Subject: 300 hp soft starter for our pump cabinets

Hello,

We build motor control cabinets for irrigation and quarry pumps. Starting a 300 hp motor straight on the line dips the supply and hammers the pipework. We want an open-chassis three-phase soft starter to fit inside our own cabinets, about 1,000 a year.

The motor draws 361 A at 480 V, and some sites run at 575 V. A heavy start takes 350% of that current for 30 seconds, a few times a day. After that the pump runs for hours. The cabinet reaches 40 C inside. Dust kills fans, so we want none, and the starter may give off no more than 200 W while the pump runs.

It bolts to a flat steel back plate, which we drill to your pattern; we can reach it only from the front. The room is 620 mm high, 380 mm wide and 260 mm deep. Two people hang it, so keep it under 30 kg.

Our cables end in two-hole NEMA lugs: 14.3 mm holes, 44.45 mm apart, up to two 4/0 cables a phase. The starter must measure the current in each phase. Control power is 120 V AC. Our inspector wants 9.5 mm through air and 12.7 mm over surfaces, between phases and to earth. Behind our fuses the fault current can be 18 kA.

Our electricians retighten the power joints every year and don't want to unplug the controls to do it. If one phase fails, we want to change that phase on site and leave the rest on the wall.

We can pay up to 2,600 dollars each. How you make it, and who supplies the parts, is up to you.

Regards,
Purchasing, pump cabinets

The designer's answer:

**What the brief turns into**

- A start is 3.5 x 361 = 1,264 A for 30 s. Running is 361 A for hours, with at most 200 W lost.
- Twice the peak of 575 V is 1,626 V, so the semiconductors must block more than that.
- An 18 kA fault peaks at about 36 kA. The poles then push each other sideways.

**Starting and running current**

1. **Thyristors start the motor and contactors run it.** Thyristors alone would each carry 0.45 x 361 = 162 A mean at about 1.1 V. Six of them lose about 1.1 kW, five times the allowance. A bypass closes at full voltage and brings the loss to an estimated 150 W.

2. **One small contactor per phase, with its three paths in parallel.** A single 400 A contactor is typically over 200 mm deep. That leaves no room for controls in 260 mm, and six shaped bars would have to lead to it. Three stock units also suit the price. Parallel paths share unevenly, so I count three 160 A paths as 2.6 x 160 = 416 A, 15% above the 361 A needed. The contactor is 116 high and stands under the bars with 11 mm to spare.

3. **Disc thyristors between two sinks.** A flat module cools from one side only. A disc cools from both, and each must lose about 569 A x 1.5 V = 850 W in a start. The discs are 1,800 V, 48 across, two to a pole in reverse parallel.

**Storing a start's heat without a fan**

4. **Sink mass takes the heat.** Half the heat of two discs, 850 W x 30 s = 25.5 kJ, goes into each sink. The load-side sink weighs about 0.9 kg: 25,500 / (0.9 x 900) = 31 K. The line-side sink is 46 deep instead of 33 and uses the free room behind the discs. Short fins shed the heat between starts. A 70 C thermostat on each line-side sink trips the control.

5. **A clamp that shows its own force.** Three nested disc springs of 2,860 N press each disc with 8.6 kN, inside its 6 to 12 kN range. The springs are preloaded under a nut and a thick washer; when that washer comes free, the force is right. Three M6 bolts pull the clamp together. Two nested springs at each end of a bolt's spring set give 3 x 2 x 2,860 = 17.2 kN, which balances both discs. Moulded cups with 48 mm sleeves insulate the bolts from the load-side sink.

**Three poles in 380 mm**

6. **Pitch 108.** Across a pole, the clamp reaches 51 mm one way and 46.8 mm the other. With 9.5 mm of air that needs 107.3 mm, before any play in the holes.

7. **Each pole on its own tray, three trays on two rails.** One common base plate would be simpler, but then a failed phase could not leave as a unit. Each tray is held by two nuts on rail studs. The cabinet bolts are M6, 418 x 108 apart, and fall between the poles. At the supply end the trays are notched for a socket.

8. **Nylon feet under live sinks.** They hold the sinks 21 mm above the tray. The heads of their bolts are live and stay 10.8 mm above it.

**Bars that carry everything**

9. **Aluminium bars, 32 x 10 x 516.** They run at 361 / 320 = 1.13 A/mm2 over the full section. Copper of equal resistance would weigh about 5 kg for six bars against 2.7 kg, at a higher price per kilogram. The cost aim decides for aluminium. The NEMA pads are drilled straight into the bar ends.

10. **Copper posts from contactor to bar.** Three posts, 14 outside and 7 inside, give 346 mm2, or 1.04 A/mm2.

**Controls over the power joints**

11. **A hinged panel.** The power section is 338 wide and 536 long, which leaves 42 and 84 mm. A 256 x 170 board fits neither strip, so it goes over the bars on a 6 mm clear polycarbonate panel. Two screws free the panel and it swings 90 degrees with its harnesses plugged in. Red glass-polyester brackets insulate it from the bars.

12. **Ring current transformers, window 38.** They are tied on for shipping and the installer threads the supply cables through them.

**How each family is made at 1,000 a year**

- Rails and trays: laser-cut and bent 2 mm galvanised steel with pressed studs; no press tool to pay off. Holes stay clear of the bends.
- Feet (12,000) and cups (9,000): injection moulded, with draft and even walls.
- Sinks: extruded, sawn, drilled, tapped and nickel plated. The fins stay short for the die.
- Bars: sawn stock, drilled, tapped and tinned.
- Posts, pillars and pressure studs: turned.
- Clamp bars: sawn and drilled flat steel; the spring-side bar is hardened.
- Hinge angles: sawn from one pultruded section. Z brackets: compression moulded.
- Pivot brackets: laser-cut, bent, tapped and hardened.
- Panel: routed and drilled sheet. Card shields: die-cut.
- Snubber cards and control board: etched FR4, soldered and tested.
- Bought: thyristors, contactors, springs, transformers, thermostats, connectors, wire and fasteners.

**From disc to finished starter**

1. Pin the discs between their sinks. Fit the preloaded clamp, back springs, back bar, cups and bolts.
2. Add thermostat and feet; nut the stack to its tray.
3. Fit contactor, posts, bars and snubber card, and wire the pole on the bench.
4. Nut three poles to the rails; add transformers and harnesses.
5. Fit brackets and panel, then the control board, and plug it in.
6. Test earth, insulation, firing order and bypass.

**Against the brief**

- Room: met with the panel closed, 547 x 343 x 236 mm in 620 x 380 x 260; the transformers, slid 60 mm along the cables, reach 596 mm. Missed with it open: the panel stands about 480 mm off the plate, and its board takes the width past 380 mm, so the hinge side needs free space: can the buyer's cabinets give it, door open? Mass: met, 25.4 kg of 30.
- 575 V: met by rating for the discs, 1,800 V, and the contactors, 600 V; the snubber capacitors are to be tested.
- 361 A running: to be tested for heat; I count the contactors' three paths as 416 A, but some makers allow only 2.25 x 160 = 360 A. The chosen maker must confirm the factor, or the contactor must be larger. The contactor's outline is my estimate and must be checked against the chosen maker's sheet.
- 200 W running: to be tested; estimate 150 W.
- 350% for 30 s at 40 C, no fan: missed by the estimate once running has warmed the sinks; to be tested. The junctions rise an estimated 85 K, to 125 C, their usual limit, with no margin. Larger discs do not fit between the clamp bolts, so these must move apart, on longer sinks, for wider discs of the same height. These need more than 8.6 kN and so a stronger clamp; both are still to be sized. The room has 620 - 596 = 24 mm left in height, and 380 - 343 = 37 mm in width should a deeper clamp push the poles apart; mass and price rise. A full restart on warm sinks would go well past 125 C, so the control limits starts per hour, to a number that the heat test must give.
- Spacings: met over the feet, more than 20 mm of surface for 12.7. Missed between poles at the clamps: 10.2 mm of air as drawn, but play in the tray holes can take 1 mm of it, and the feet's holes more. The pitch must grow; how far is to be worked out. The circuit boards, with the insulating pad above the inner motor-lug bolt, and the hinge pivots are to be tested.
- 18 kA: to be tested. The force on a pole is 2e-7 x 36,000² x 0.389 / 0.108 = 0.93 kN. That loads a foot with 930 x 132 / (2 x 47) = 1.3 kN. A toe 8 mm high would bear about 95 MPa, which is high for damp nylon, so it is 12 mm high: 95 x (8 / 12)² = 42 MPa. What the fuses let through must also be compared with what the discs and contacts withstand: which fuses does the buyer use?
- NEMA lugs, phase current and 120 V control: met. The pads have 14.3 mm holes 44.45 mm apart, each phase has a transformer whose 38 mm window passes two 4/0 cables of about 16.5 mm, and the coils are for 120 V AC.
- Front mounting: met with the panel open; a 16 mm socket reaches the cabinet bolts through the 29 mm between the bars.
- Retightening with controls plugged: partly missed. The panel uncovers the sink joints and supply lugs, but the post screws and the inner motor-lug bolts lie under the snubber cards. The cards' leads must be long enough to lay the unscrewed cards aside, still plugged in; their length, and where the slack lies clear of the bars, are still to be worked out.
- Changing one phase on site: to be tested. Both hinges stand on one outer pole, so the panel must come off before that pole is changed. Will the buyer accept that? A pole's two tray nuts sit below the 15 mm gap between its own bars, and one of them also lies under the snubber card; the 16 mm socket does not pass, so the manual asks for a slim 14 mm one, and reaching them, in assembly too, is to be tested. Without its nuts a pole still sits on the rail studs but can tip forward off them, so a second person must hold it, at most 30 / 3 = 10 kg, while they come off.
- Price: not costed; the parts must be priced against the 2,600 dollars. Aluminium bars, stock contactors and untooled sheet metal serve it.
- Other weak spots: the open panel bears only about 70 N at its far edge, so its hinge must be strengthened against a leaning arm. A quarter turn too many on the clamp bolts gives about 10 kN a disc. Neighbouring gate plugs can be swapped, so the final test checks the firing order; after a phase change on site, the electrician must match each plug's label to its header.

**Hot discs, short card leads, tight pitch and weak hinge**

The model below doesn't have the wider discs with their stronger clamp yet, nor the longer card leads, the wider pitch or the stronger hinge. All hold up its release.

design.py (build123d, millimetres) builds the pieces and their assembly, and ends with product, the parts list, where each made piece names the folder of its shop programs. Its other words: bodies: what moves as one, the first standing still; joins: how the copies of a body hold; joints: a tree, each at 0 in the pose drawn; after: joints that move first; holds_by: the pair that keeps a setting, or hand, or load; stops: copies that meet at the end of a range; order: each copy with the way it comes from, and how far; show: about six seconds of the product at work; stands: false if it is held, hung or bolted down; mounted: what a wall, door or bench holds; comes_out: pulls right out; part_of: the larger machine; yearly: how many are made in a year; spec: the ratings, loads, sizes and flows of such a product; tools: tool points with their payload; harnesses: wires and cables with their ends, holds and runs, cut to length. Part 1 of 2:

FILE: design.py
"""Open-chassis soft starter, 575 V 361 A: three thyristor poles with bypass, under a hinged control panel."""
from math import copysign, radians, tan

from build123d import *


ABOVE, BELOW, FRONT, BACK, LEFT, RIGHT = (0, 0, 1), (0, 0, -1), (0, -1, 0), (0, 1, 0), (-1, 0, 0), (1, 0, 0)

# Base: the motor end of the bars is x = 0, the middle pole is y = 0
POLE_PITCH = 108
POLE_Y = (-POLE_PITCH, 0, POLE_PITCH)
SHEET = 2  # rails and trays; their bends have an inside radius of one thickness
EDGE_BREAK = 0.3  # on the cut edges of rails, trays and bus bars
RAIL_L, RAIL_W, RAIL_H = 338, 64, 11
RAIL_X = (83, 461)
RAIL_STUD = 13  # inward from the rail's middle
MOUNT_D = 7  # clears M6
EARTH_Y, LUG_L = {10: 140, 6: 27}, 18  # M10 for the supply's earth conductor, M6 for the control board's lead
MOUNT_AT = [(-RAIL_STUD, y) for y in POLE_Y] + [(-20, s * POLE_PITCH / 2) for s in (-1, 1)]  # three spares, two for the cabinet bolts
TRAY_L, TRAY_W, TRAY_H, TRAY_NOTCH = 400, 107, 10, 12  # the notches pass a socket of 18 to the cabinet bolts
TRAY_X = 284
TRAY_SLOT = (24, 8)
TRAY_FIX = (RAIL_X[0] + RAIL_STUD, RAIL_X[1] - RAIL_STUD)
FLOOR_Z = RAIL_H + SHEET

# Thyristor stack
STACK_X = 316.5
FOOT_TOE, FOOT_HEEL, FOOT_SEAT = (41, 12), (12, 38), (39, 21)  # reach from the sink's end, height
FOOT_WALL, FOOT_STUD, FOOT_SCREW, DRAFT = 3, 29, 20, 0.6
FOOT_RIB, FOOT_BAY = 2.5, 9  # a rib on each side of the bolt
TOE_TOP, TOE_SLOT, TOE_PITCH = 4, 3.5, 7.3  # five ribs: 42 MPa in a fault of 18 kA
SINK_L, SINK_W, SINK_H, SINK_WEB, CHANNEL = 133, 33, 106, 13, 32
LINE_SINK_W, LINE_SINK_WEB, LINE_SINK_STEP = 46, 29, 11  # the heavier sink behind the discs
SINK_SIZE = {"load": (SINK_W, SINK_WEB), "line": (LINE_SINK_W, LINE_SINK_WEB)}
FIN, FIN_PITCH, FIN_DEPTH = 2.5, 7, 8
LIP, LIP_DEPTH = 3, 9
BAR_BOLT_AT = (-54, 8.5, 54)  # M10
SINK_TAPS = {"line": BAR_BOLT_AT, "load": [-x for x in BAR_BOLT_AT]}
BAR_TAP, FOOT_TAP = 19, 14  # depths
DISC_D, DISC_POLE, DISC_H = 48, 30, 14  # 850 W each at 350 %: the junction rises about 85 K in a 30 s start
DISC_BODY = DISC_D - 5
PIN_D, PIN_L, PIN_OUT = 3.5, 8, 1.3
CLAMP_PITCH, CLAMP_BOLT_L = 58, 90
CLAMP_X = (-CLAMP_PITCH, 0, CLAMP_PITCH)
DISC_X = (-CLAMP_PITCH / 2, CLAMP_PITCH / 2)
CLAMP_BAR = (136, 30, 10)
CUP_D, CUP_H, CUP_WALL, CUP_FLOOR = 23, 12, 2, 3
SLEEVE_D, SLEEVE_L, SLEEVE_BORE = 9.8, 48, 6.4
SLEEVE_HOLE = {"load": 10.2, "line": 9.1}  # the line sink holds the sleeves' tips clear of the discs
PAD_D, PAD_H, GUIDE_D, GUIDE_HOLE, GUIDE_END, PRESSER_L = 20, 2.5, 12, 12.5, 14, 31  # pressure stud
SPRING_D, SPRING_BORE, SPRING_T, SPRING_CONE, NESTED = 25, 12.2, 1.5, 0.15, 3  # cone 0.55 free: 8.6 kN
THRUST = (6.4, 17, 3)  # under each clamp bolt's head and under its back springs
BACK_NESTED, POCKET_D, POCKET_DEPTH = 2, 25.5, 8.5  # two opposed sets of springs on each bolt follow the stack by 0.8
THERMOSTAT_IN, THERMOSTAT_EARS, THERMOSTAT_TAP = 10, (-12, 12), 7  # on the line sink's end, so far from the disc face
TAB_PITCH, TAB_TOP = 9, 18  # the thermostat's tabs, 6.3 x 0.8 to IEC 61210
GAUGE = (8.4, 23, 4)  # this washer comes free at the rated force
SINK_Z = FLOOR_Z + FOOT_SEAT[1]
AXIS_Z = SINK_Z + SINK_H / 2
SIDE_Y = (DISC_H + SINK_W) / 2  # middle of sink, feet and bar: load side -, line side +
WEB_Y = DISC_H / 2 + SINK_WEB
SPRING_BAR_Y = WEB_Y + PAD_H + NESTED * SPRING_T + SPRING_CONE
CUP_Y = SPRING_BAR_Y + CLAMP_BAR[2]
SEAT_Y = DISC_H / 2 + LINE_SINK_WEB - POCKET_DEPTH + THRUST[2]
BACK_BAR_Y = SEAT_Y + 2 * (BACK_NESTED * SPRING_T + SPRING_CONE)

# Bypass contactor
CONTACTOR_L, CONTACTOR_W, CONTACTOR_H, MAGNET_H = 70, 82, 116, 50
CONTACTOR_X, CONTACT_PITCH, CONTACT_Y = 139, 21, 30
TERMINAL_H, TERMINAL_T, MAGNET_W = 69, 10, 70
AUX_X, AUX_Y, AUX_Z = CONTACTOR_L / 2 + 3.5, CONTACTOR_W / 2 - 7, (TERMINAL_H, CONTACTOR_H - 14)
CONTACTOR_EARS, EAR_H = ((-42, 28), (50, -28)), 4
POST_X = [CONTACTOR_X + i * CONTACT_PITCH for i in (-1, 0, 1)]
POST_D, POST_BORE = 14, 7
COIL_X, COIL_Y = (-7.5, 7.5), -50
COIL_ENTRY = 3  # each coil clamp takes a ferrule beside the suppressor's lead
SUPPRESSOR, SUPPRESSOR_AT, LEAD_D, LEAD_Z = (19, 13, 38), (187, -47.7, 35), 1.4, MAGNET_H - 4

# Snubber card: places count from the middle of its motor-end edge
CARD_X, CARD_L, CARD_W, PCB = 56, 147, 76, 1.6
PILLAR_D, PILLAR_BORE, PILLAR_H = 12, 4.5, 25  # they connect the snubber to the bars
PILLAR_AT = {"line": (39, 30), "load": (127, -30)}
REST_AT = {"line": (130, 27), "load": (35, -12)}  # nylon posts under the two free corners
CARD_SPARES, CARD_SPARE_D = ((40, -29), (127, 34)), 3
GUARD, GUARD_AT = (30, 32, 3), (15, -21)  # covers the solder joints over the motor lug's inner bolt
SNAP_AT, SNAP_D, SNAP_GAP = ((50, 32), (115, -32)), 4, 19
SHIELD_X, SHIELD_L, SHIELD_W, SHIELD_T, SHIELD_CORNER = 83, 110, 84, 1.5, 5
CAPACITOR_AT, CAPACITOR_PITCH, CAPACITOR_W, CAPACITOR_H = (81, 18), 52, 22, 16
STRAP_AT = [(CAPACITOR_AT[0], CAPACITOR_AT[1] + s * (CAPACITOR_W + 1) / 2) for s in (-1, 1)]
CHAIN_AT = ((11, 30), (11, -30))  # harness out, in
STRIP_AT = (16, 4)
GATE_PLUG_AT, GATE_WAYS = (134, 12), 5  # the middle way is empty: the pole's voltage stands across it
GATE_BLOCK_AT, GATE_PITCH = ((140, 33), (140, -9)), 3.5
CREEP_SLOT = (10, 2)  # between the two cathodes' pins
PLUG_PITCH, PLUG_L, PIN_ROWS, TERMINAL_PITCH = 4.2, 23, (2, 7.5), 5.08
HEADER_L, SILO, SILO_L, CATCH_AT, CATCH_H = 13, 3.6, 9, 10.5, 0.8  # Mini-Fit Jr. headers and plugs
GATE_MOUTH, TERMINAL_MOUTH = (0, -6.5, 4), (0, 23, 5)
CREEP_AT = (GATE_PLUG_AT[0] - PIN_ROWS[0], GATE_PLUG_AT[1])

# Bus bars
BAR_L, BAR_W, BAR_T, BAR_EDGE = 516, 32, 10, 1
NEMA_D, NEMA_PITCH, NEMA_END = 14.3, 44.45, 19  # NEMA CC 1 two-hole pad
LOAD_PAD = (NEMA_END, NEMA_END + NEMA_PITCH)
LINE_PAD = tuple(BAR_L - x for x in LOAD_PAD)
BAR_BOLT_X = [STACK_X + x for x in BAR_BOLT_AT]
BRACKET_X = (300, 411)
SENSE_X, LINK_X = 350, 223  # spare holes for a sense lead and a link
BAR_Z = SINK_Z + SINK_H
BAR_TOP = BAR_Z + BAR_T
POST_H = BAR_Z - FLOOR_Z - TERMINAL_H
CARD_Z = BAR_TOP + PILLAR_H
CT_D, CT_BORE, CT_T, CT_DROP = 64, 38, 20, 30  # tied on for shipping; the installer ties it round the supply cables, up to two 4/0

# Control panel: holes are (x, y, diameter) in the product's frame
PANEL_X, PANEL_Y, PANEL_L, PANEL_W, PANEL_T = 394, -9, 305, 327, 6
BRACKET_T, Z_L, Z_H, Z_FOOT, Z_TOP = 3, 28, 18, 25, 29
Z_WEB, Z_NUT = -12, -35  # from the bolt
ANGLE_T, ANGLE_LEG, ANGLE_H, ANGLE_ROUND, ANGLE_HEEL = 4, 28, 17, 8, 3
ANGLE_BACK, ANGLE_IN = 19, 18  # from the bolt to the upright's back and to the inner end
PIVOT_Y, PIVOT_DROP = -165, 9
LEAF_T, LEAF_R, LEAF_W, LEAF_L, LEAF_H, LEAF_HOLE = 2, 3, 15, 24, 15, 15
FRICTION = (4.3, 12, 1)
INSERT_D, INSERT_FLANGE = 6.4, 3  # knurled to 7.1
OUTER_Y = POLE_PITCH + SIDE_Y
ANGLE_OUT = -PIVOT_Y - OUTER_Y
PANEL_Z = BAR_TOP + Z_H
PANEL_TOP = PANEL_Z + PANEL_T
PIVOT_Z = PANEL_Z - PIVOT_DROP
WASHER = {4: (4.3, 9, 0.8), 6: (6.4, 12, 1.6), 10: (10.5, 21, 2)}  # ISO 7089, M10 to BS 4320: bore, outside, thickness
CONICAL = {4: (4.3, 9, 1), 6: (6.4, 12, 1.5), 10: (10.5, 21, 2.5)}  # drawn flat
SPLIT = {4: (4.1, 7.6, 0.9), 6: (6.1, 11.8, 1.6), 10: (10.2, 18.1, 2.2)}  # DIN 127
HEXAGON = {4: (7, 2.8, 3.2), 6: (10, 4, 5.2), 8: (13, 5.3, 6.8), 10: (16, 6.4, 8.4)}  # across flats, head, nut
PAN = {3: (5.6, 2.4), 4: (8, 3.1), 5: (9.5, 3.7)}  # ISO 7045 heads
W4, W6, W10 = (WASHER[d][2] for d in WASHER)
LOCKED_4, LOCKED_6, LOCKED_10 = (WASHER[d][2] + SPLIT[d][2] for d in WASHER)
SPRUNG_4, SPRUNG_6, SPRUNG_10 = (WASHER[d][2] + CONICAL[d][2] for d in WASHER)
LEAF_X = (BRACKET_X[0] - ANGLE_BACK - FRICTION[2], BRACKET_X[1] + ANGLE_BACK + FRICTION[2])
LEAF_SCREWS = ((LEAF_X[0] - LEAF_HOLE, PIVOT_Y), (LEAF_X[1] + LEAF_HOLE, PIVOT_Y))
LOCK_AT = [(x, OUTER_Y + Z_NUT) for x in BRACKET_X]
CABLE_X, CABLE_Y, CABLE_D = [269 + 77 * i for i in range(4)], -137, 22  # they pass a six-way plug
CABLE_ROUND = 1.5  # on both rims, where the harnesses bend as the panel swings
SPARE_HOLES = [(333, 139, 6), (366, 139, 6), (464, 134, 8), (532, 134, 8), (250, 44, 8), (250, -112, 8), (260, 32, 4.5), (260, -110, 4.5), (259, -157, 6)]

# Control board: places count from its corner at -x, -y
BOARD_X, BOARD_Y, BOARD_L, BOARD_W, BOARD_T, STANDOFF_H = 287, -122, 256, 170, 2, 10
BOARD_HOLES = [(18, 18), (18, 152), (242, 18), (242, 152), (134, 92)]
GATE_X = [61 + 28.4 * i for i in range(6)]
PULSE_Y, PULSE_PINS, PLUG_Y = 30, (7, 16), 9
CT_PLUG_X, STACK_PLUG_X, FEED_PLUG_X, AUX_PLUG_AT = 33, 225, 251.5, (234, 162)
TERMINALS, TERMINAL_Y = {"analogue": (54, 7), "serial": (108.5, 3), "input": (134, 5), "relay": (174, 9), "power": (214, 5)}, 162
FLYBACK_AT, CHOKE_AT, SWITCHER_AT = (202, 92), (236, 109), (217, 130)
SWITCHER_PINS, TAB_T, TAB_HOLE = ((-3, 2.54), (-6, 0), (-3, -2.54)), 1.3, 17  # TO-220, legs staggered
SINK_PINS, SINK_PIN_HOLE = ((1.5, 9), (1.5, -9)), 1.4  # the switcher's sink is soldered in
JACK_X, JACK_PEG_Y, JACK_PEGS = 84, 163, 12.7  # RJ45
BOARD_Z = PANEL_TOP + STANDOFF_H

# Harness holds
STACK_D, SENSE_D, GATES_D = 10, 8, 11  # bundles
CUFF_L = 12  # a tie binds each braid's end, and the wires before they part
POLE_CUFFS = {"top": ((7, 0, 186), (-1, 0, -2)), "low": ((35, -34, 96), (3, -2, -1)), "fork": ((102, -58, 64), (4, -1, -1))}  # middle, way along
STACK_CUFFS = {"cuff": ((19, -124, 181), (-2, 3, 0))}
CLIP_X = {"line": (218, 306, 390), "load": (290, 406)}  # P-clips hang two harnesses in the gap between the first two poles
CLIP_Y, CLIP_W, CLIP_T, CLIP_REACH = 33.5, 10, 1.2, 8  # the screw's place from the pole's middle, and from the bundle
ANCHOR_W, ANCHOR_H, ANCHOR_FLOOR, ANCHOR_REACH = 11, 6, 2.5, 12  # tie anchors keep the wires off the bars
ANCHOR_AT = {"stack": (0, 34, CLIP_Y, 0), "gate far": (2, 243, -15, -90), "gate branch": (1, 243, -15, -90), "gate loop": (0, 229, 13.5, -105),
             "sense far": (2, 475, -SIDE_Y, 0), "sense near": (1, 475, -SIDE_Y, 0), "sense cross": (1, 428, SIDE_Y, -90),
             "sense hinge": (0, 243, 18, 85)}  # pole, the screw's place on it, turn
TIE_HOLE, TIE_SPAN = 4, 9  # a pair of holes for each tie on the panel
PANEL_TIES = {"gate 1": (252, -124, -GATES_D, 60), "gate 2": (312, -54, -GATES_D, 0), "gate 3": (345, -98, -8, 90), "gate 4": (378, -54, -8, 0),
              "gate 5": (420, -98, -8, 90), "sense": (299, -153, SENSE_D, 0), "stack": (499, -156, 8, 90), "earth 1": (496, -90, 4, 90),
              "earth 2": (486, 30, 4, 90), "feed 1": (521, -116, 6, 90), "feed 2": (514, 30, 6, 90)}  # x, y, bundle (- under the panel), turn

UP = (Align.CENTER, Align.CENTER, Align.MIN)
DOWN = (Align.CENTER, Align.CENTER, Align.MAX)
CORNER = (Align.MIN, Align.MIN)


def channel_section(width, height):
    """A U of sheet with its floor on the x axis."""
    with BuildSketch() as section:
        Rectangle(width, height, align=(Align.CENTER, Align.MIN))
        fillet(section.vertices().group_by(Axis.Y)[0], 2 * SHEET)
        with Locations((0, SHEET + height)):
            RectangleRounded(width - 2 * SHEET, 2 * height, SHEET, mode=Mode.SUBTRACT)
    return section.sketch


def cut_edges(blank):
    """Both edges of a folded blank's rim, whose faces are one sheet thick."""
    def across(edge):
        return round(edge.length, 3) == SHEET
    return [edge for face in blank.faces() if any(map(across, face.edges())) for edge in face.edges() if not across(edge)]


def make_rail():
    with BuildPart() as rail:
        with BuildSketch(Plane.XZ), Locations(Pos(0, RAIL_H) * Rot(Z=180)):
            add(channel_section(RAIL_W, RAIL_H))
        extrude(amount=RAIL_L / 2, both=True)
        chamfer(cut_edges(rail), EDGE_BREAK)
        with Locations(MOUNT_AT):
            Hole(MOUNT_D / 2)
        with Locations([(RAIL_STUD, y) for y in POLE_Y]):
            Hole(3)  # pressed studs M6
        for d, y in EARTH_Y.items():
            with Locations((-RAIL_STUD, y)):
                Hole(WASHER[d][0] / 2)
    return rail.part


def make_tray():
    with BuildPart() as tray:
        for plane, across, along in ((Plane.XZ, TRAY_L, TRAY_W), (Plane.YZ, TRAY_W, TRAY_L)):
            with BuildSketch(plane):
                add(channel_section(across, TRAY_H))
            extrude(amount=along / 2 - TRAY_NOTCH, both=True)
        chamfer(cut_edges(tray), EDGE_BREAK)
        with BuildSketch(Plane.XY.shift_origin((-TRAY_X, 0, 0))):
            with Locations((STACK_X, 0)), GridLocations(SINK_L + 2 * FOOT_STUD, 2 * SIDE_Y, 2, 2):
                Circle(3)  # pressed studs M6
            with Locations((CONTACTOR_X, 0)), Locations(*CONTACTOR_EARS):
                Circle(2)  # pressed studs M4
            with Locations((TRAY_FIX[0], 0)):
                Circle(MOUNT_D / 2)
            with Locations((TRAY_FIX[1] - TRAY_SLOT[1] + 1, 0)):
                SlotOverall(*TRAY_SLOT)
        extrude(amount=SHEET, mode=Mode.SUBTRACT)
    return tray.part


def make_foot():
    (toe, toe_h), (heel, heel_h), (seat, seat_h), wall = FOOT_TOE, FOOT_HEEL, FOOT_SEAT, FOOT_WALL
    inner = SINK_W - 2 * wall
    steps = [(-toe, seat, toe_h, SINK_W, 0), (-heel, seat, seat_h, SINK_W, 0), (-heel, 0, heel_h, SINK_W, 0)]
    bays = ((0, FOOT_SCREW - FOOT_BAY - FOOT_RIB), (FOOT_SCREW - FOOT_BAY, FOOT_SCREW + FOOT_BAY), (FOOT_SCREW + FOOT_BAY + FOOT_RIB, seat - wall))
    cores = [(wall - heel, -wall, heel_h - wall, inner, 0), *[(*bay, seat_h - wall, inner, 0) for bay in bays],
             *[(wall - toe, -heel, toe_h - TOE_TOP, TOE_SLOT, (i - 1.5) * TOE_PITCH) for i in range(4)]]  # ribs stand between them
    with BuildPart() as foot:
        for blocks, mode in ((steps, Mode.ADD), (cores, Mode.SUBTRACT)):
            for start, end, height, width, y in blocks:
                with BuildSketch(), Locations(((start + end) / 2, y)):
                    RectangleRounded(end - start, width, 1.5)
                extrude(amount=height, taper=DRAFT, mode=mode)
        fillet([edge for face in foot.faces().filter_by(Plane.XY) if face.normal_at().Z < 0 < face.center().Z - 1 for edge in face.edges()], 1)
        with Locations((-FOOT_STUD, 0), (FOOT_SCREW, 0)):
            Hole(MOUNT_D / 2)
    return foot.part


def sink_section(side):
    """The extrusion: the disc face on the y axis, the clamp's channel and the fins toward +x."""
    (width, web), gap = SINK_SIZE[side], FIN_PITCH - FIN
    first = CHANNEL / 2 + FIN + gap / 2
    with BuildSketch() as section:
        Rectangle(width, SINK_H, align=(Align.MIN, Align.CENTER))
        with Locations((width, 0)):
            RectangleRounded(2 * (width - web), CHANNEL, 1, mode=Mode.SUBTRACT)
            with Locations([(0, first + i * FIN_PITCH) for i in range(3)] + [(0, -first - i * FIN_PITCH) for i in range(4)]):
                SlotOverall(2 * FIN_DEPTH, gap, mode=Mode.SUBTRACT)
        if side == "load":
            with Locations((width - 1.5 * LIP, SINK_H / 2)):
                SlotOverall(2 * LIP_DEPTH, LIP, rotation=90, mode=Mode.SUBTRACT)
        else:
            with Locations((width, SINK_H / 2)):
                RectangleRounded(2 * (width - SINK_W), 2 * LINE_SINK_STEP, 1, mode=Mode.SUBTRACT)
        fillet(section.vertices().group_by(Axis.X)[-1], 0.6)
    return section.sketch


def make_heat_sink(side):
    with BuildPart() as sink:
        with BuildSketch(Plane.YZ):
            add(sink_section(side))
        extrude(amount=SINK_L / 2, both=True)
        with Locations(Plane.XZ):
            with Locations([(x, 0) for x in CLAMP_X]):
                Hole(SLEEVE_HOLE[side] / 2)
            with Locations([(x, 0) for x in DISC_X]):
                Hole(PIN_D / 2, PIN_L - PIN_OUT)
        with Locations([(x, SINK_W / 2, SINK_H / 2) for x in SINK_TAPS[side]]):
            Hole(5, BAR_TAP)
        with Locations([(s * (SINK_L / 2 - FOOT_SCREW), SINK_W / 2, -SINK_H / 2) for s in (-1, 1)]):
            Hole(3, FOOT_TAP)
        if side == "line":
            with Locations([Pos(x, LINE_SINK_WEB) * Rot(X=-90) for x in CLAMP_X]):
                Hole(POCKET_D / 2, POCKET_DEPTH)
            with Locations([Pos(-SINK_L / 2, THERMOSTAT_IN, z) * Rot(Y=-90) for z in THERMOSTAT_EARS]):
                Hole(1.5, THERMOSTAT_TAP)  # M3
    return sink.part


def make_spring_bar():
    with BuildPart() as bar:
        Box(*CLAMP_BAR, align=UP)
        for xs, d in ((CLAMP_X, SLEEVE_HOLE["load"]), (DISC_X, GUIDE_HOLE)):
            with Locations([(x, 0) for x in xs]):
                Hole(d / 2)
    return bar.part


def make_back_bar():
    with BuildPart() as bar:
        Box(*CLAMP_BAR, align=UP)
        with Locations([(x, 0) for x in CLAMP_X]):
            Hole(3)  # M6
    return bar.part


def make_pressure_stud():
    with BuildPart() as stud:
        for d, height in ((PAD_D, PAD_H), (GUIDE_D, GUIDE_END), (8, PRESSER_L)):
            Cylinder(d / 2, height, align=UP)
        chamfer(stud.edges().sort_by(Axis.Z)[-1], 1)
    return stud.part


def make_cup():
    """Shrouds a clamp bolt's head and sleeves its shank past the load-side sink."""
    lean = tan(radians(DRAFT))
    rim, mouth, root, bore = CUP_D / 2, CUP_D / 2 - CUP_WALL, SLEEVE_D / 2, SLEEVE_BORE / 2
    with BuildPart() as cup:
        with BuildSketch(Plane.XZ):
            Polygon((bore, -SLEEVE_L), (root - SLEEVE_L * lean, -SLEEVE_L), (root, 0), (rim - CUP_H * lean, 0), (rim, CUP_H), (mouth, CUP_H),
                    (mouth - (CUP_H - CUP_FLOOR) * lean, CUP_FLOOR), (bore + (SLEEVE_L + CUP_FLOOR) * lean, CUP_FLOOR), align=None)
        revolve()
    return cup.part


def bar_holes(side):
    """(x, y, diameter) of a bus bar's holes; 4 and 6 are tapped."""
    pad, spare, y = (LINE_PAD, LOAD_PAD, SIDE_Y) if side == "line" else (LOAD_PAD, LINE_PAD + (LINK_X,), -SIDE_Y)
    rows = {NEMA_D: pad, 11: [*spare, *BAR_BOLT_X], 6: BRACKET_X, 4: [SENSE_X]}
    card = [(CARD_X + u, v) for u, v in (PILLAR_AT[side], REST_AT[side], CARD_SPARES[0])]
    holds = [(x, copysign(CLIP_Y, y)) for x in CLIP_X[side]] + sorted({at[1:3] for at in ANCHOR_AT.values()})
    return ([(x, 0, d) for d in rows for x in rows[d]] + [(x, copysign(CONTACT_Y, y) - y, 6.6) for x in POST_X]
            + [(x, v - y, 4) for x, v in card + holds if v * y > 0])


def make_bus_bar(side):
    with BuildPart() as bar:
        with BuildSketch(Plane.YZ):
            RectangleRounded(BAR_W, BAR_T, BAR_EDGE, align=(Align.CENTER, Align.MIN))
        extrude(amount=BAR_L)
        chamfer(bar.faces().filter_by(Axis.X).edges(), EDGE_BREAK)
        for x, y, d in bar_holes(side):
            with Locations((x, y)):
                Hole(d / 2)
    return bar.part


def make_ring(bore, d, height):
    with BuildPart() as ring:
        Cylinder(d / 2, height, align=UP)
        Hole(bore / 2)
    return ring.part


def make_post():
    return make_ring(POST_BORE, POST_D, POST_H)


def make_pillar():
    return make_ring(PILLAR_BORE, PILLAR_D, PILLAR_H)


def make_snubber_card():
    with BuildPart() as card:
        Box(CARD_L, CARD_W, PCB, align=(Align.MIN, Align.CENTER, Align.MIN))
        with Locations(*PILLAR_AT.values()):
            Hole(4.3 / 2)
        with Locations(*SNAP_AT):
            Hole(SNAP_D / 2)
        with Locations(STRAP_AT):
            Hole(1.6)
        with Locations(*CARD_SPARES):
            Hole(CARD_SPARE_D / 2)
        with BuildSketch(), Locations(CREEP_AT):
            SlotOverall(*CREEP_SLOT)
        extrude(amount=PCB, mode=Mode.SUBTRACT)
    return card.part


def make_shield():
    with BuildPart() as shield:
        Box(SHIELD_L, SHIELD_W, SHIELD_T, align=UP)
        chamfer(shield.edges().filter_by(Axis.Z), SHIELD_CORNER)
        with Locations((-SHIELD_X, 0)), Locations(*SNAP_AT):
            Hole(SNAP_D / 2)
    return shield.part


def z_section():
    back, top, lean = Z_WEB - BRACKET_T, Z_H - BRACKET_T, 0.4  # the web leans for draft
    with BuildSketch() as section:
        Polygon((back, 0), (Z_WEB + Z_FOOT, 0), (Z_WEB + Z_FOOT, BRACKET_T), (Z_WEB, BRACKET_T), (Z_WEB - lean, Z_H),
                (back - Z_TOP, Z_H), (back - Z_TOP, top), (back - lean, top), align=None)
        for heights, radius in (((0, Z_H), 4), ((BRACKET_T, top), 1)):
            fillet([v for v in section.vertices() if back - 1 < v.X < Z_WEB + 0.1 and round(v.Y, 3) in heights], radius)
    return section.sketch


def make_z_bracket():
    with BuildPart() as bracket:
        with BuildSketch(Plane.YZ):
            add(z_section())
        extrude(amount=Z_L / 2, both=True)
        Hole(3.3)
        with Locations((0, Z_NUT)):
            Hole(INSERT_D / 2)
    return bracket.part


def make_hinge_angle(hand):
    """The pivot lies toward -y for hand = -1; the open panel lies against that end."""
    with BuildPart() as angle:
        with BuildSketch(Plane.XZ.offset(hand * ANGLE_IN)), Locations((-ANGLE_BACK, 0)):
            Rectangle(ANGLE_LEG, ANGLE_T, align=CORNER)
            Rectangle(ANGLE_T, ANGLE_H, align=CORNER)  # the pultrusion's root is drawn sharp
        extrude(amount=ANGLE_IN + ANGLE_OUT + PIVOT_DROP, dir=(0, hand, 0))
        fillet(angle.edges().filter_by(Axis.Y).group_by(Axis.Z)[0].sort_by(Axis.X)[0], ANGLE_HEEL)
        fillet(angle.edges().group_by(Axis.Z)[-1].sort_by(Axis((0, 0, 0), (0, hand, 0)))[-1], ANGLE_ROUND)  # clears the swinging panel
        Hole(3.3)
        with Locations(Pos(0, hand * ANGLE_OUT, Z_H - PIVOT_DROP) * Rot(Y=90)):
            Hole(2.1)
    return angle.part


def make_hinge_leaf():
    with BuildPart() as leaf:
        with BuildSketch(Plane.XZ) as section:
            Rectangle(LEAF_L, LEAF_H, align=CORNER)
            fillet(section.vertices().sort_by_distance((0, 0, 0))[0], LEAF_R + LEAF_T)
            with Locations((LEAF_T, LEAF_T)):
                RectangleRounded(2 * LEAF_L, 2 * LEAF_H, LEAF_R, align=CORNER, mode=Mode.SUBTRACT)
        extrude(amount=LEAF_W / 2, both=True)
        with Locations((LEAF_HOLE, 0)):
            Hole(4.3 / 2)
        with Locations(Pos(Z=PIVOT_DROP) * Rot(Y=90)):
            Hole(2)  # M4
    return leaf.part


def panel_holes():
    """(x, y, diameter) from the panel's middle; 3 is tapped."""
    holes = SPARE_HOLES + [(x, CABLE_Y, CABLE_D) for x in CABLE_X] + [(*at, 4.5) for at in LEAF_SCREWS] + [(*at, 6) for at in LOCK_AT]
    holes += [(BOARD_X + x, BOARD_Y + y, 3) for x, y in BOARD_HOLES]
    ties = [Pos(x, y) * Rot(Z=turn) * Pos(Y=s * TIE_SPAN / 2) for x, y, d, turn in PANEL_TIES.values() for s in (-1, 1)]
    holes += [(at.position.X, at.position.Y, TIE_HOLE) for at in ties]
    return [(x - PANEL_X, y - PANEL_Y, d) for x, y, d in holes]


def make_panel():
    with BuildPart() as panel:
        Box(PANEL_L, PANEL_W, PANEL_T, align=UP)
        chamfer(panel.edges().filter_by(Axis.Z), 3)
        for x, y, d in panel_holes():
            with Locations((x, y)):
                Hole(d / 2)
        fillet([edge for edge in panel.edges().filter_by(GeomType.CIRCLE) if round(2 * edge.radius) == CABLE_D], CABLE_ROUND)
    return panel.part


def make_control_board():
    with BuildPart() as board:
        Box(BOARD_L, BOARD_W, BOARD_T, align=Align.MIN)
        with Locations(*BOARD_HOLES, *[(JACK_X + s * JACK_PEGS / 2, JACK_PEG_Y) for s in (-1, 1)]):
            Hole(1.6)
        for pins, d in ((SWITCHER_PINS, 1.1), (SINK_PINS, SINK_PIN_HOLE)):
            with Locations(SWITCHER_AT), Locations(*pins):
                Hole(d / 2)
    return board.part


# Bought units

def make_thyristor():  # the flange marks the cathode
    with BuildPart() as disc:
        Cylinder(DISC_POLE / 2, DISC_H)
        Cylinder(DISC_BODY / 2, DISC_H - 4)
        with Locations((0, 0, DISC_H / 2 - 2.5)):
            Cylinder(DISC_D / 2, 1)
        with Locations((0, 0, -DISC_H / 2), (0, 0, DISC_H / 2)):
            Hole(PIN_D / 2 + 0.05, 2)
    return disc.part


def make_disc_spring():  # drawn as loaded
    inner, outer = SPRING_BORE / 2, SPRING_D / 2
    with BuildPart() as spring:
        with BuildSketch(Plane.XZ):
            Polygon((inner, 0), (outer, SPRING_CONE), (outer, SPRING_CONE + SPRING_T), (inner, SPRING_T), align=None)
        revolve()
    return spring.part


def make_contactor_base():
    with BuildPart() as base:
        Box(CONTACTOR_L, MAGNET_W, MAGNET_H, align=UP)
        with Locations((0, 0, 8)), GridLocations(CONTACTOR_L, 0, 2, 1):
            Box(3, 26, MAGNET_H, align=UP, mode=Mode.SUBTRACT)
        for x, y in CONTACTOR_EARS:
            with Locations((x / 2, y)):
                Box(abs(x) + 10, 14, EAR_H, align=UP)
            with Locations((x, y)):
                Hole(2.25)
        with Locations((0, COIL_Y, MAGNET_H)):  # coil terminals
            Box(26, 20, 8, align=(Align.CENTER, Align.MIN, Align.MAX))
            Box(26, -COIL_Y - CONTACTOR_W / 2, 7, align=(Align.CENTER, Align.MIN, Align.MIN))
        for x in COIL_X:
            with Locations((x, COIL_Y + 5, MAGNET_H + 7)):
                CounterBoreHole(1.5, 3, 5, 11)
            with Locations(Pos(x, COIL_Y, LEAD_Z) * Rot(X=90)):
                Hole(LEAD_D / 2, 9)
                with Locations((-COIL_ENTRY, 0)):
                    Hole(1, 9)
    return base.part


def make_contactor_head():
    side, nose, shoulder = CONTACTOR_W / 2, 19, AUX_Z[1]
    with BuildPart() as head:
        with BuildSketch(Plane.YZ.offset(-CONTACTOR_L / 2)):
            Polygon((-side, MAGNET_H), (side, MAGNET_H), (side, shoulder), (nose, CONTACTOR_H), (-nose, CONTACTOR_H), (-side, shoulder), align=None)
        extrude(amount=CONTACTOR_L + 8)  # with the auxiliary contact block
        with Locations((0, 0, TERMINAL_H - TERMINAL_T)), GridLocations(CONTACT_PITCH, CONTACTOR_W, 3, 2):
            Box(CONTACT_PITCH - 2, side, CONTACTOR_H, align=UP, mode=Mode.SUBTRACT)
        with Locations([(AUX_X, y, z) for y in (-side, side) for z in AUX_Z]):
            Box(6, 2 * (side - AUX_Y), 14, mode=Mode.SUBTRACT)
        with Locations((-CONTACTOR_L / 2, 0, MAGNET_H + 14)):
            Box(6, 5, 14, mode=Mode.SUBTRACT)
    return head.part


def make_contactor_terminals():
    with BuildPart() as terminals:
        with Locations((0, 0, TERMINAL_H)), GridLocations(CONTACT_PITCH, 2 * CONTACT_Y, 3, 2):
            Box(CONTACT_PITCH - 2, 18, TERMINAL_T, align=DOWN)
            Hole(3)  # M6
    return terminals.part


def make_suppressor():
    """Hangs on its two solid, insulated leads, one looped inside the other, which the coil terminals clamp."""
    with BuildPart() as suppressor:
        Box(*SUPPRESSOR, align=UP)
        fillet(suppressor.edges(), 1)
        for root, drop, x in zip((2, -5), (7, 3.5), COIL_X):
            mouth = Vector(CONTACTOR_X + x, COIL_Y, FLOOR_Z + LEAD_Z) - SUPPRESSOR_AT
            with BuildLine() as lead:
                FilletPolyline((root, -3, 0), (root, -3, -drop), (mouth.X + 22, mouth.Y - 3, -drop), mouth + (0, -3, -8), mouth + (0, -3, 0), mouth + (0, 8, 0), radius=2.5)
            with BuildSketch(lead.wire() ^ 0):
                Circle(LEAD_D / 2)
            sweep()
    return suppressor.part


def make_thermostat():
    with BuildPart() as thermostat:
        with BuildSketch():
            SlotCenterToCenter(2 * THERMOSTAT_EARS[1], 8)
            Circle(10)
        extrude(amount=1)
        Cylinder(7.5, 11, align=UP)
        with GridLocations(0, TAB_PITCH, 1, 2):
            Box(6.3, 0.8, TAB_TOP, align=UP)
        with Locations([(x, 0) for x in THERMOSTAT_EARS]):
            Hole(1.7)
    return thermostat.part


def make_current_transformer():
    with BuildPart() as ring:
        add(make_ring(CT_BORE, CT_D, CT_T))
        fillet(ring.edges().filter_by(GeomType.CIRCLE), 2)
    return ring.part


def make_transformer_tie():
    """Through the pad's outer hole and the transformer's window; the origin is on top of the bar's end."""
    hole, top, window = NEMA_D / 2 - NEMA_END - 0.42, CT_D / 2 - CT_DROP, CT_BORE / 2 - CT_DROP - 0.19
    with BuildPart() as tie:
        with BuildSketch(Plane.XZ):
            bundle = Polygon((hole, 0), (hole, -BAR_T), (0, window), (CT_T, window), (CT_T, top), (0, top), align=None)
            offset(amount=1.3)
            add(bundle, mode=Mode.SUBTRACT)
        extrude(amount=2.4, both=True)
        with Locations((CT_T - 2, 0, top + 0.5)):
            Box(8, 8, 6, align=UP)
    return tie.part


def clip_eye(d):
    return 0, CLIP_REACH + d / 2, CLIP_T - d / 2


def make_harness_clip(d):  # its eye hangs beside the bar
    with BuildPart() as clip:
        with BuildSketch(Plane.YZ):
            with Locations((-CLIP_W / 2, 0)):
                Rectangle(CLIP_REACH + (CLIP_W + d) / 2, 2 * CLIP_T, align=CORNER)
            with Locations(clip_eye(d)[1:]):
                Circle(d / 2 + CLIP_T)
                Circle(d / 2, mode=Mode.SUBTRACT)
        extrude(amount=CLIP_W / 2, both=True)
        Hole(2.2)
    return clip.part


def make_tie_anchor():
    with BuildPart() as anchor:
        with BuildSketch(), Locations((ANCHOR_REACH / 2 - 1, 0)):
            RectangleRounded(ANCHOR_REACH + ANCHOR_W - 2, ANCHOR_W, 2)
        extrude(amount=ANCHOR_H)
        with Locations((0, 0, ANCHOR_H)):
            CounterBoreHole(2.2, 4.3, ANCHOR_H - ANCHOR_FLOOR)
        with Locations((ANCHOR_REACH, 0, ANCHOR_H / 2)):
            Box(4, ANCHOR_W, 2.5, mode=Mode.SUBTRACT)
    return anchor.part


def make_card_guard():
    with BuildPart() as guard:
        Box(*GUARD, align=DOWN)
    return guard.part


def make_snap_post():
    with BuildPart() as post:
        Cylinder(2.2, SNAP_GAP, align=UP)
        for end, sheet in ((Rot(X=180), PCB), (Pos(Z=SNAP_GAP), SHIELD_T)):
            with Locations(end):
                Box(4.4, 9, 1.5, align=DOWN)
                Cylinder(SNAP_D / 2 - 0.1, sheet, align=UP)
                with Locations((0, 0, sheet)):
                    Cone(SNAP_D / 2 + 0.4, 1.2, 4, align=UP)
                Box(6, 1.2, 8, align=UP, mode=Mode.SUBTRACT)
    return post.part


def make_snubber_capacitor():
    with BuildPart() as capacitor:
        with BuildSketch(Plane.YZ):
            SlotOverall(CAPACITOR_W, CAPACITOR_H, align=(Align.CENTER, Align.MIN))
        extrude(amount=23, both=True)
        with Locations((0, 0, 8)):
            Cylinder(0.5, CAPACITOR_PITCH + 1, rotation=(0, 90, 0))
        with GridLocations(CAPACITOR_PITCH, 0, 2, 1):
            Cylinder(0.4, 8, align=UP)
    return capacitor.part


def make_capacitor_tie():
    with BuildPart() as tie:
        with BuildSketch(Plane.YZ) as loop:
            with Locations((0, -PCB)):
                Rectangle(CAPACITOR_W, CAPACITOR_H + PCB, align=(Align.CENTER, Align.MIN))
            bundle = fillet(loop.vertices().group_by(Axis.Y)[-1], CAPACITOR_H / 2)
            offset(amount=1)
            add(bundle, mode=Mode.SUBTRACT)
        extrude(amount=1.25, both=True)
        with Locations(Pos(0, (CAPACITOR_W - CAPACITOR_H) / 2, CAPACITOR_H / 2) * Rot(X=-50) * Pos(Z=CAPACITOR_H / 2 + 0.5)):
            Box(4.5, 4.5, 3.5, align=UP)
    return tie.part


def plug_pins(columns, rows):
    return [((i - (columns - 1) / 2) * PLUG_PITCH, y) for y in PIN_ROWS[:rows] for i in range(columns) if (columns, i) != (GATE_WAYS, 2)]


def header_size(columns, rows):
    return columns * PLUG_PITCH + 1.2, rows * PLUG_PITCH + 1.4


def mating_face(height):
    return Plane.XZ.offset(HEADER_L).shift_origin((0, -HEADER_L, height / 2))


def make_plug(columns, rows):
    """A crimp housing, as it sits in its header; the wires leave toward -y."""
    width, height = header_size(columns, rows)
    with BuildPart() as plug:
        with BuildSketch(mating_face(height)):
            Rectangle(width - 0.6, height - 0.6)
            with GridLocations(PLUG_PITCH, PLUG_PITCH, columns, rows):
                Rectangle(3.2, 3.2, mode=Mode.SUBTRACT)
        extrude(amount=PLUG_L - HEADER_L)
        with BuildSketch(mating_face(height)), GridLocations(PLUG_PITCH, PLUG_PITCH, columns, rows):
            Rectangle(SILO, SILO)
        extrude(amount=-SILO_L)
        with BuildSketch(Plane.YZ), Locations((-CATCH_AT, height)):  # latch
            Polygon((0.2, 1), (0.2, 0.1), (1.5, 0.1), (2.5, 1.2), (2.5, 2.2), (-10.5, 3.5), (-10.5, 2), (-6.5, 1), (-6.5, -0.3), (-5.5, -0.3), (-5.5, 1), align=None)
        extrude(amount=1.8, both=True)
    return plug.part


def make_connector(columns, rows):
    """A right-angle header, open toward -y."""
    width, height = header_size(columns, rows)
    with BuildPart() as connector:
        Box(width, HEADER_L, height, align=(Align.CENTER, Align.MAX, Align.MIN))
        with BuildSketch(mating_face(height)), GridLocations(PLUG_PITCH, PLUG_PITCH, columns, rows):
            Rectangle(SILO + 0.15, SILO + 0.15)
        extrude(amount=-SILO_L - 0.5, mode=Mode.SUBTRACT)
        with BuildSketch(Plane.YZ), Locations((-CATCH_AT, height)):  # catch
            Polygon((0, 0), (0, CATCH_H), (-2, 0), align=None)
        extrude(amount=1.7, both=True)
        for x, y in plug_pins(columns, rows):
            with Locations((x, y + 0.5, 3.3 + PIN_ROWS.index(y) * PLUG_PITCH)) as knee:
                Box(1, y + 1, 1, align=(Align.CENTER, Align.MAX, Align.MAX))
                Box(1, 1, knee.locations[0].position.Z, align=(Align.CENTER, Align.MAX, Align.MAX))
    return connector.part


def make_terminal_block(ways):
    """A header with its screw plug, whose wires leave toward +y."""
    with BuildPart() as block:
        with BuildSketch(Plane.YZ):
            Polygon((0, 0), (23, 0), (23, 15), (15, 15), (12, 8.5), (0, 8.5), align=None)
        extrude(amount=ways * TERMINAL_PITCH / 2 + 0.7, both=True)
        with Locations((0, 11, 8.5)), GridLocations((ways - 2) * TERMINAL_PITCH, 0, 2, 1):
            Box(1.5, 7, 1.5, align=UP)
        with GridLocations(TERMINAL_PITCH, 0, ways, 1), Locations(Pos(0, 19, 15), Pos(TERMINAL_MOUTH) * Rot(X=90)):
            Hole(1.8, 3)
    return block.part


def make_terminal_strip():
    """Six spring clamps, entered from -y."""
    with BuildPart() as strip:
        with BuildSketch(Plane.YZ):
            Polygon((-7, 0), (7, 0), (7, 7), (1, 13), (-2, 13), (-7, 4), align=None)
        extrude(amount=3 * TERMINAL_PITCH + 0.7, both=True)
        with GridLocations(TERMINAL_PITCH, 0, 6, 1), Locations((0, -6, 7), (0, 0, 13), (0, 5, 10)):
            Box(3.2, 3.2, 4, mode=Mode.SUBTRACT)
    return strip.part


def make_gate_block():
    with BuildPart() as block:
        Box(8, 13, 12, align=UP)
        with GridLocations(GATE_PITCH, 0, 2, 1), Locations(Pos(GATE_MOUTH) * Rot(X=90)):
            Hole(1.1, 2)
    return block.part


def make_gate_levers():
    with BuildPart() as levers:
        with Locations((0, -3.5, 12)), GridLocations(GATE_PITCH, 0, 2, 1):
            Box(2.4, 5, 3, align=UP)
    return levers.part


def make_pulse_cradle():
    with BuildPart() as cradle:
        Box(10, 18, 8, align=UP)
        with GridLocations(*PULSE_PINS, 2, 2):
            Cylinder(1.8, 10, align=UP)
        with Locations((0, 0, 11)):
            Cylinder(8, 7, rotation=(0, 90, 0), mode=Mode.SUBTRACT)
    return cradle.part


def make_pulse_toroid():
    turns, middle = 20, 5.5
    with BuildPart() as toroid:
        with BuildSketch(Plane.XZ), Locations((middle, 0)):
            RectangleRounded(4, 6, 1.5)
        revolve()
        with BuildSketch(*[Plane.XZ.rotated((0, 0, 360 * i / turns)) for i in range(turns)]), Locations((middle, 0)):
            RectangleRounded(5, 7, 2)
        extrude(amount=0.4, both=True)
    return Pos(Z=11) * Rot(Y=90) * toroid.part


def make_core(size, window):
    """A ferrite frame on its pin base; the window is (length, width, height of its floor, height)."""
    with BuildPart() as core:
        Box(*size, align=UP)
        with Locations((0, 0, window[2])):
            Box(*window[:2], window[3], align=UP, mode=Mode.SUBTRACT)
    return core.part


def make_winding(length, d, floor, sections):
    with BuildPart() as winding:
        with Locations((0, 0, floor + d / 2)):
            Cylinder(d / 2 - 1, length, rotation=(0, 90, 0))
            with GridLocations((length - 1) / sections, 0, sections + 1, 1):
                Cylinder(d / 2, 1, rotation=(0, 90, 0))
    return winding.part


def make_switcher():
    back = (Align.MAX, Align.CENTER, Align.MIN)
    with BuildPart() as chip:
        with Locations((0, 0, 4)):
            Box(4.5, 10, 9, align=back)
            Box(TAB_T, 10, 16, align=back)
        with Locations(*SWITCHER_PINS):
            Cylinder(0.5, 8)
        with Locations(SWITCHER_PINS[1]), Locations((1.5, 0, 4)):
            Box(4.2, 1.2, 0.6, align=DOWN)
        with Locations(Pos(Z=TAB_HOLE) * Rot(Y=90)):
            Hole(1.8)
    return chip.part


def make_switcher_sink():
    with BuildPart() as sink:
        Box(3, 22, 25, align=(Align.MIN, Align.CENTER, Align.MIN))
        with GridLocations(0, 17.5, 1, 2), GridLocations(0, 3.5, 1, 2):
            Box(17, 1, 25, align=UP)
        with Locations(*SINK_PINS):
            Cylinder(SINK_PIN_HOLE / 2 - 0.05, 4, align=DOWN)
        with Locations(Pos(Z=TAB_HOLE) * Rot(Y=90)):
            Hole(1.5)  # M3
    return sink.part


# Fasteners

def make_nut(d, height=None):
    flats, height = HEXAGON[d][0], height or HEXAGON[d][2]
    with BuildPart() as nut:
        Cylinder(0.6 * flats, height, align=UP)
        chamfer(nut.edges().filter_by(GeomType.CIRCLE), 0.09 * flats)
        with BuildSketch():
            RegularPolygon(flats / 2, 6, major_radius=False)
        extrude(amount=height, mode=Mode.INTERSECT)
        Hole(d / 2)
    return nut.part


def make_bolt(d, length):
    with BuildPart() as bolt:
        add(make_nut(d, HEXAGON[d][1]))
        with Locations((0, 0, -length)):
            Cylinder(d / 2, length + HEXAGON[d][1], align=UP)
    return bolt.part


def make_screw(d, length):
    head, height = PAN[d]
    with BuildPart() as screw:
        Cylinder(head / 2, height, align=UP)
        fillet(screw.edges().sort_by(Axis.Z)[-1], height / 2)
        Cylinder(d / 2, length, align=DOWN)
        with Locations((0, 0, height)), PolarLocations(0, 2, angular_range=180):
            Box(d, d / 5, height, mode=Mode.SUBTRACT)
    return screw.part


def make_cap_screw(length):  # M6
    with BuildPart() as screw:
        Cylinder(5, 6, align=UP)
        Cylinder(3, length, align=DOWN)
        with BuildSketch(Plane.XY.offset(6)):
            RegularPolygon(2.5, 6, major_radius=False)
        extrude(amount=-3.3, mode=Mode.SUBTRACT)
    return screw.part


def make_split_ring(bore, d, height):
    with BuildPart() as ring:
        add(make_ring(bore, d, height))
        Box(d, 0.5, height, align=(Align.MIN, Align.CENTER, Align.MIN), mode=Mode.SUBTRACT)
    return ring.part


def make_stud(d, length):  # self-clinching; its flush head and ribs are left out
    with BuildPart() as stud:
        Cylinder(d / 2, length, align=UP)
        chamfer(stud.edges().sort_by(Axis.Z)[-1], d / 10)
    return stud.part


def make_ring_lug():
    with BuildPart() as lug:
        add(make_ring(*WASHER[6]))
        with Locations((0, 8)):
            Box(4, 8, W6, align=UP)
        with Locations((0, LUG_L - 4, 2)):
            Cylinder(2, 8, rotation=(90, 0, 0))
    return lug.part


def make_press_nut():
    with BuildPart() as nut:
        Cylinder(4.5, INSERT_FLANGE, align=UP)
        Cylinder(INSERT_D / 2, BRACKET_T, align=DOWN)
        Hole(2.5)
    return nut.part


def make_standoff(d, flats, height):
    with BuildPart() as standoff:
        with BuildSketch():
            RegularPolygon(flats / 2, 6, major_radius=False)
        extrude(amount=height)
        Cylinder(d / 2, 2 * d, align=DOWN)
        with Locations((0, 0, height)):
            Hole(d / 2, 2 * d)
    return standoff.part


# Places

def placed(piece, places, lift=0):
    return [place * Pos(Z=lift) * piece for place in places]


def per_pole(piece, places, lift=0):
    return placed(piece, [Pos(Y=y) * place for y in POLE_Y for place in places], lift)


def on_clamp(xs, out):
    """Places on the stack's axis, so far out on the load side, with z pointing outward."""
    return [Pos(STACK_X + x, -out, AXIS_Z) * Rot(X=90) for x in xs]


def on_card(points, turn=0):
    return [Pos(CARD_X + x, y, CARD_Z + PCB) * Rot(Z=turn) for x, y in points]

def on_board(points, turn=0):
    return [Pos(BOARD_X + x, BOARD_Y + y, BOARD_Z + BOARD_T) * Rot(Z=turn) for x, y in points]


def at_headers(make, kind):
    columns, rows, places = PLUGS[kind]
    return placed(make(columns, rows), places)


def terminal_places(ways):
    return on_board([(x, TERMINAL_Y) for x, n in TERMINALS.values() if n == ways])


FLIP, ABOUT, SIDES = Rot(X=180), Rot(Z=180), (-SIDE_Y, SIDE_Y)
RAILS = [Pos(RAIL_X[0], 0), Pos(RAIL_X[1], 0) * ABOUT]
MAIN_EARTH, EARTH = (RAILS[0] * Pos(-RAIL_STUD, y, RAIL_H) for y in EARTH_Y.values())
EARTH_LUG = EARTH * ABOUT * Pos(Z=HEXAGON[6][2])
TRAY_NUTS = [Pos(x, 0, FLOOR_Z) for x in TRAY_FIX]
FEET = [Pos(STACK_X, 0, FLOOR_Z) * turn * Pos(-SINK_L / 2, y) for turn in (Pos(), ABOUT) for y in SIDES]
FOOT_NUTS = [foot * Pos(-FOOT_STUD, 0, FOOT_TOE[1]) for foot in FEET]
FOOT_BOLTS = [foot * Pos(FOOT_SCREW, 0, FOOT_SEAT[1] - FOOT_WALL) * FLIP for foot in FEET]
SINKS = [Pos(STACK_X, 0, AXIS_Z) * turn * Pos(Y=DISC_H / 2) for turn in (ABOUT, Pos())]
PINS = [sink * Pos(x, PIN_L - PIN_OUT) * Rot(X=90) for sink in SINKS for x in DISC_X]
DISCS = [at * turn for at, turn in zip(on_clamp(DISC_X, 0), (Pos(), FLIP))]  # reverse parallel
SPRINGS = [at for i in range(NESTED) for at in on_clamp(DISC_X, WEB_Y + PAD_H + i * SPRING_T)]
BACK_SPRINGS = ([at * FLIP for i in range(BACK_NESTED) for at in on_clamp(CLAMP_X, -SEAT_Y - i * SPRING_T)]
                + [at for i in reversed(range(BACK_NESTED)) for at in on_clamp(CLAMP_X, i * SPRING_T - BACK_BAR_Y)])
CONTACTOR = [Pos(CONTACTOR_X, 0, FLOOR_Z)]
EARS = [CONTACTOR[0] * Pos(x, y, EAR_H) for x, y in CONTACTOR_EARS]
POSTS = [Pos(x, s * CONTACT_Y, BAR_TOP) for s in (-1, 1) for x in POST_X]
BAR_BOLTS = [Pos(x, y, BAR_TOP) for y in SIDES for x in BAR_BOLT_X]
THERMOSTAT = SINKS[1] * Pos(-SINK_L / 2, THERMOSTAT_IN) * Rot(Y=-90)
TRANSFORMERS = [Pos(BAR_L, y + SIDE_Y, BAR_TOP - CT_DROP) * Rot(Y=90) * Rot(Z=turn) for y, turn in zip(POLE_Y, (60, -60, -60))]  # turned for their leads
PILLARS = on_card(PILLAR_AT.values())
BRACKETS = [Pos(x, y, BAR_TOP) for y in (-OUTER_Y, OUTER_Y) for x in BRACKET_X]
BRACKET_BOLTS = [at * Pos(Z=t) for at, t in zip(BRACKETS, (ANGLE_T, ANGLE_T, BRACKET_T, BRACKET_T))]
LEAVES = [Pos(x, PIVOT_Y, PANEL_Z) * turn * FLIP for x, turn in zip(LEAF_X, (ABOUT, Pos()))]
PIVOTS = [leaf * Pos(Z=PIVOT_DROP) * Rot(Y=90) for leaf in LEAVES]
PIVOT_HEADS = [pivot * FLIP * Pos(Z=FRICTION[2] + ANGLE_T) for pivot in PIVOTS]
LEAF_TOPS = [Pos(*at, PANEL_TOP + W4) for at in LEAF_SCREWS]
LEAF_UNDER = [Pos(*at, PANEL_Z - LEAF_T) * FLIP for at in LEAF_SCREWS]
LOCKS = [Pos(*at, PANEL_TOP) for at in LOCK_AT]
PULSES = on_board([(x, PULSE_Y) for x in GATE_X])
PLUGS = {"Chain": (3, 2, [Pos(Y=y) * at for y in POLE_Y for at in on_card(CHAIN_AT, -90)]),  # columns, rows, places
         "Gate": (GATE_WAYS, 1, [Pos(Y=y) * on_card([GATE_PLUG_AT], 90)[0] for y in POLE_Y]),
         "Two-way": (1, 2, on_board([(x, PLUG_Y) for x in GATE_X + [FEED_PLUG_X]]) + on_board([AUX_PLUG_AT], 180)),
         "Six-way": (3, 2, on_board([(CT_PLUG_X, PLUG_Y), (STACK_PLUG_X, PLUG_Y)]))}
STACK_CLIPS = [Pos(x, POLE_Y[0] + CLIP_Y, BAR_TOP) for x in CLIP_X["line"]]
SENSE_CLIPS = [Pos(x, POLE_Y[1] - CLIP_Y, BAR_TOP) * ABOUT for x in CLIP_X["load"]]
ANCHORS = {name: Pos(x, POLE_Y[n] + y, BAR_TOP) * Rot(Z=turn) for name, (n, x, y, turn) in ANCHOR_AT.items()}
PANEL_FIXED, BOARD_FIXED = "Panel nut-2", "Board screw-1"

# Wiring: a run lists ends and holds in turn, the free length to the next, and the points by which the fitter leads it

CONTROL_WIRE, PAIR_WIRE, EARTH_WIRE = "AWG18 600 V", "AWG20 600 V", "AWG14 600 V green-yellow"  # UL 1015, 105 C
SWITCH_WIRE, DISC_LEAD = "AWG18 PTFE 600 V black", "AWG22 PTFE 600 V"  # these touch the sinks
COIL_A, LOOP_A, GATE_A, CT_A = 0.19, 0.002, 0.5, 0.16
CT_SLACK = 125  # lets the installer slide each transformer 60 along its cables, past the lug
GATE_PAIR = (("K", "red"), ("G", "white"))


def spot(place, at=(0, 0, 0), **ways):
    """A point and directions of a place, in the product's frame."""
    vectors = {"at": (place * Pos(at)).position} | {word: (place * Pos(way)).position - place.position for word, way in ways.items()}
    return {word: [round(n, 2) for n in vector] for word, vector in vectors.items()}


def run(*via, y=0, **how):
    return {"via": [(stop[0], stop[1] + y, stop[2]) if isinstance(stop, tuple) else stop for stop in via], **how}


def plugged(kind, n, label, **when):
    columns, rows, places = PLUGS[kind]
    return {"on": f"{kind} connector-{n + 1}", "drawn": f"{kind} plug-{n + 1}", "by": f"Mini-Fit {rows}x{columns}", "keyed": f"label {label}", **when,
            **spot(places[n], (0, -PLUG_L, header_size(columns, rows)[1] / 2), out=FRONT, row=RIGHT if columns > 1 else ABOVE)}


def screwed(use, way):
    """One way of a five-way terminal on the control board."""
    place, = on_board([(TERMINALS[use][0] + (way - 3) * TERMINAL_PITCH, TERMINAL_Y)])
    return {"on": f"Five-way terminal-{1 if use == 'input' else 2}", "by": "ferrule", "after": BOARD_FIXED, **spot(place, TERMINAL_MOUTH, out=BACK)}


def cuff_holds(cuffs, y=0):
    return {f"{name} {end}": spot(Pos(Y=y) * Plane(at, z_dir=along).location, (0, 0, s * CUFF_L / 2), along=ABOVE)
            for name, (at, along) in cuffs.items() for end, s in (("in", -1), ("out", 1))}


def cuff_runs(cuffs):
    return [run(f"{name} in", CUFF_L, f"{name} out", cover="white ties") for name in cuffs]


def clip_holds(name, places, d):
    return {f"clip {i + 1}": {"by": f"{name}-{i + 1}", **spot(place, clip_eye(d), along=RIGHT)} for i, place in enumerate(places)}


def anchor_hold(name, d):
    n = list(ANCHORS).index(name)
    return {"tie": f"Tie anchor-{n + 1}", **spot(ANCHORS[name], (ANCHOR_REACH, 0, ANCHOR_H + d / 2), along=RIGHT)}


def panel_holds(use):
    return {name: {"tie": "Panel-1", "after": PANEL_FIXED, **spot(Pos(x, y, (PANEL_TOP if d > 0 else PANEL_Z) + d / 2) * Rot(Z=turn), along=RIGHT)}
            for name, (x, y, d, turn) in PANEL_TIES.items() if name.startswith(use)}


def hole_breakout(n, along):
    return {f"hole {n}": {"at": (CABLE_X[n - 1] - 1, CABLE_Y + 3, PANEL_Z), "along": along, "body": "panel"}}
